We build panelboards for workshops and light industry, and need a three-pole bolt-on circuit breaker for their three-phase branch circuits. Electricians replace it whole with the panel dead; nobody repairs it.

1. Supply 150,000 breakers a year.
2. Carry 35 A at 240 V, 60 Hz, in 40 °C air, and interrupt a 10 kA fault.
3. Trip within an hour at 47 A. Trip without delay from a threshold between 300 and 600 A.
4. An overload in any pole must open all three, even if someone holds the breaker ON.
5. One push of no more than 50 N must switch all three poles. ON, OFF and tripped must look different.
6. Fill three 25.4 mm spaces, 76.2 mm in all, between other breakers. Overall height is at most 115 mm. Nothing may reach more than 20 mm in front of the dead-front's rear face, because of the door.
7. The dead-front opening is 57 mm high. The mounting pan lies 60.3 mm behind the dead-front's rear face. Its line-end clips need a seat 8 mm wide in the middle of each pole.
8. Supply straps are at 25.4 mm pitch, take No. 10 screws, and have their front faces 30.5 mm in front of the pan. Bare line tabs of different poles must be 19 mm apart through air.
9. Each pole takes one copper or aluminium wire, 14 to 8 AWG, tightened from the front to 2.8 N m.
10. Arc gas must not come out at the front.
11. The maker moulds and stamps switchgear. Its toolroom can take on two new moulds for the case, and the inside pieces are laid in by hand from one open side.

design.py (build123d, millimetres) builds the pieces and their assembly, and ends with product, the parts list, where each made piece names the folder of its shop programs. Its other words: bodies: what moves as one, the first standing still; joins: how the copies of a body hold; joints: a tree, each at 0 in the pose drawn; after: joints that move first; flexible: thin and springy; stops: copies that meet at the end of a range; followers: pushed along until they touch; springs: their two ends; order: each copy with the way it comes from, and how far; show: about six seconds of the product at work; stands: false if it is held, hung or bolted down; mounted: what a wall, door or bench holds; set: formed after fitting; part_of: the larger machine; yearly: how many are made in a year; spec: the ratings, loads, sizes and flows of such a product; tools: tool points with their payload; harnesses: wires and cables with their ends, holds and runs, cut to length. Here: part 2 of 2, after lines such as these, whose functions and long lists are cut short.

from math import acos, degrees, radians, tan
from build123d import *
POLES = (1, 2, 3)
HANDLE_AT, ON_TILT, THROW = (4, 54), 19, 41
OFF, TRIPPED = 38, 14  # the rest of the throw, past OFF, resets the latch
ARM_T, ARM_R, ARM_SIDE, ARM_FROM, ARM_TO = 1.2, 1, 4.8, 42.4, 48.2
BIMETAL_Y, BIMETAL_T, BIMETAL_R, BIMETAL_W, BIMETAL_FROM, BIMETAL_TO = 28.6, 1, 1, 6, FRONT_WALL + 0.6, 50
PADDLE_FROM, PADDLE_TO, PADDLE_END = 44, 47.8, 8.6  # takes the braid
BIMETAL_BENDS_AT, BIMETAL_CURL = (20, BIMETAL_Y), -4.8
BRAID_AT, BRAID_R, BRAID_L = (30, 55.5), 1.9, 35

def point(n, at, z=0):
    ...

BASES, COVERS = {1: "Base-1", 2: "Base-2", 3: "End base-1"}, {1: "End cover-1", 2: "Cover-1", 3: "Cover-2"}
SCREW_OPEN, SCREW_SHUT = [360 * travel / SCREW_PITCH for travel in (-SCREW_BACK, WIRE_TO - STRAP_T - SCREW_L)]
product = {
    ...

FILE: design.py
    "stops": [stop for n in POLES for stop in (
        *[{"joint": "handle", "at": at, "between": [f"Handle-{n}", BASES[n]]} for at in (0, THROW)],
        {"joint": f"arm {n}", "at": 0, "between": [f"Moving contact-{n}", f"Fixed contact-{n}"]},
        {"joint": f"lug screw {n}", "at": SCREW_OPEN, "between": [f"Lug screw-{n}", BASES[n]]},
        {"joint": f"lug screw {n}", "at": SCREW_SHUT, "between": [f"Lug screw-{n}", f"Load strap-{n}"]})],
    "show": [{"move": {"handle": OFF}, "seconds": 0.8}, {"move": {"handle": 0}, "seconds": 0.8},
             {"move": {"bimetal 2": BIMETAL_CURL}, "seconds": 1.5},
             {"move": {"handle": TRIPPED}, "seconds": 0.3}, {"move": {"bimetal 2": 0}, "seconds": 0.8},
             {"move": {"handle": THROW}, "seconds": 0.8}, {"move": {"handle": 0}, "seconds": 1}],
    "harnesses": [{"name": f"Braid {n}", "after": f"@trip unit {n}",
                   "ends": {"arm": {"on": f"Contact arm-{n}", "by": "weld", "at": point(n, BRAID_AT, ARM_SIDE + BRAID_R), "out": [0, 0.3, -1]},
                            "bimetal": {"on": f"Bimetal-{n}", "by": "weld", "at": point(n, (PADDLE_TO - 0.8, BIMETAL_Y + BIMETAL_T + BRAID_R), PADDLE_END - 1.4), "out": [0, -1, 0.15]}},
                   "runs": [["arm", BRAID_L, "bimetal"]], "wires": [[f"L{n}", "arm.1", "bimetal.1", "AWG10 PTFE flex brown", 35]]} for n in POLES],
    "spec": {"size": [76.2, None, 100.9], "grams": 460, "volts": 240, "amps": 35, "hz": 60, "ka": 10, "watts_lost": 9, "cooling": "AN",
             "mates": [mate for n in POLES for mate in (
                 [f"Line strap-{n}", "bolt-on tab for a No. 10 screw"], [f"Lug-{n}", "wire 14 to 8 AWG"], [BASES[n], "mounting pan, 1 inch pitch"])],
             "swap": {"pull": [0, -1, 0], "grip": BASES[2], "release": "line screws", "live": False, "tools": True},
             "loads": [{"joint": "lug screw 1", "newton_metres": 2.8}, {"joint": "handle", "newtons": 50}]},
    "stands": False, "mounted": list(BASES.values()), "part_of": "panelboard",
}
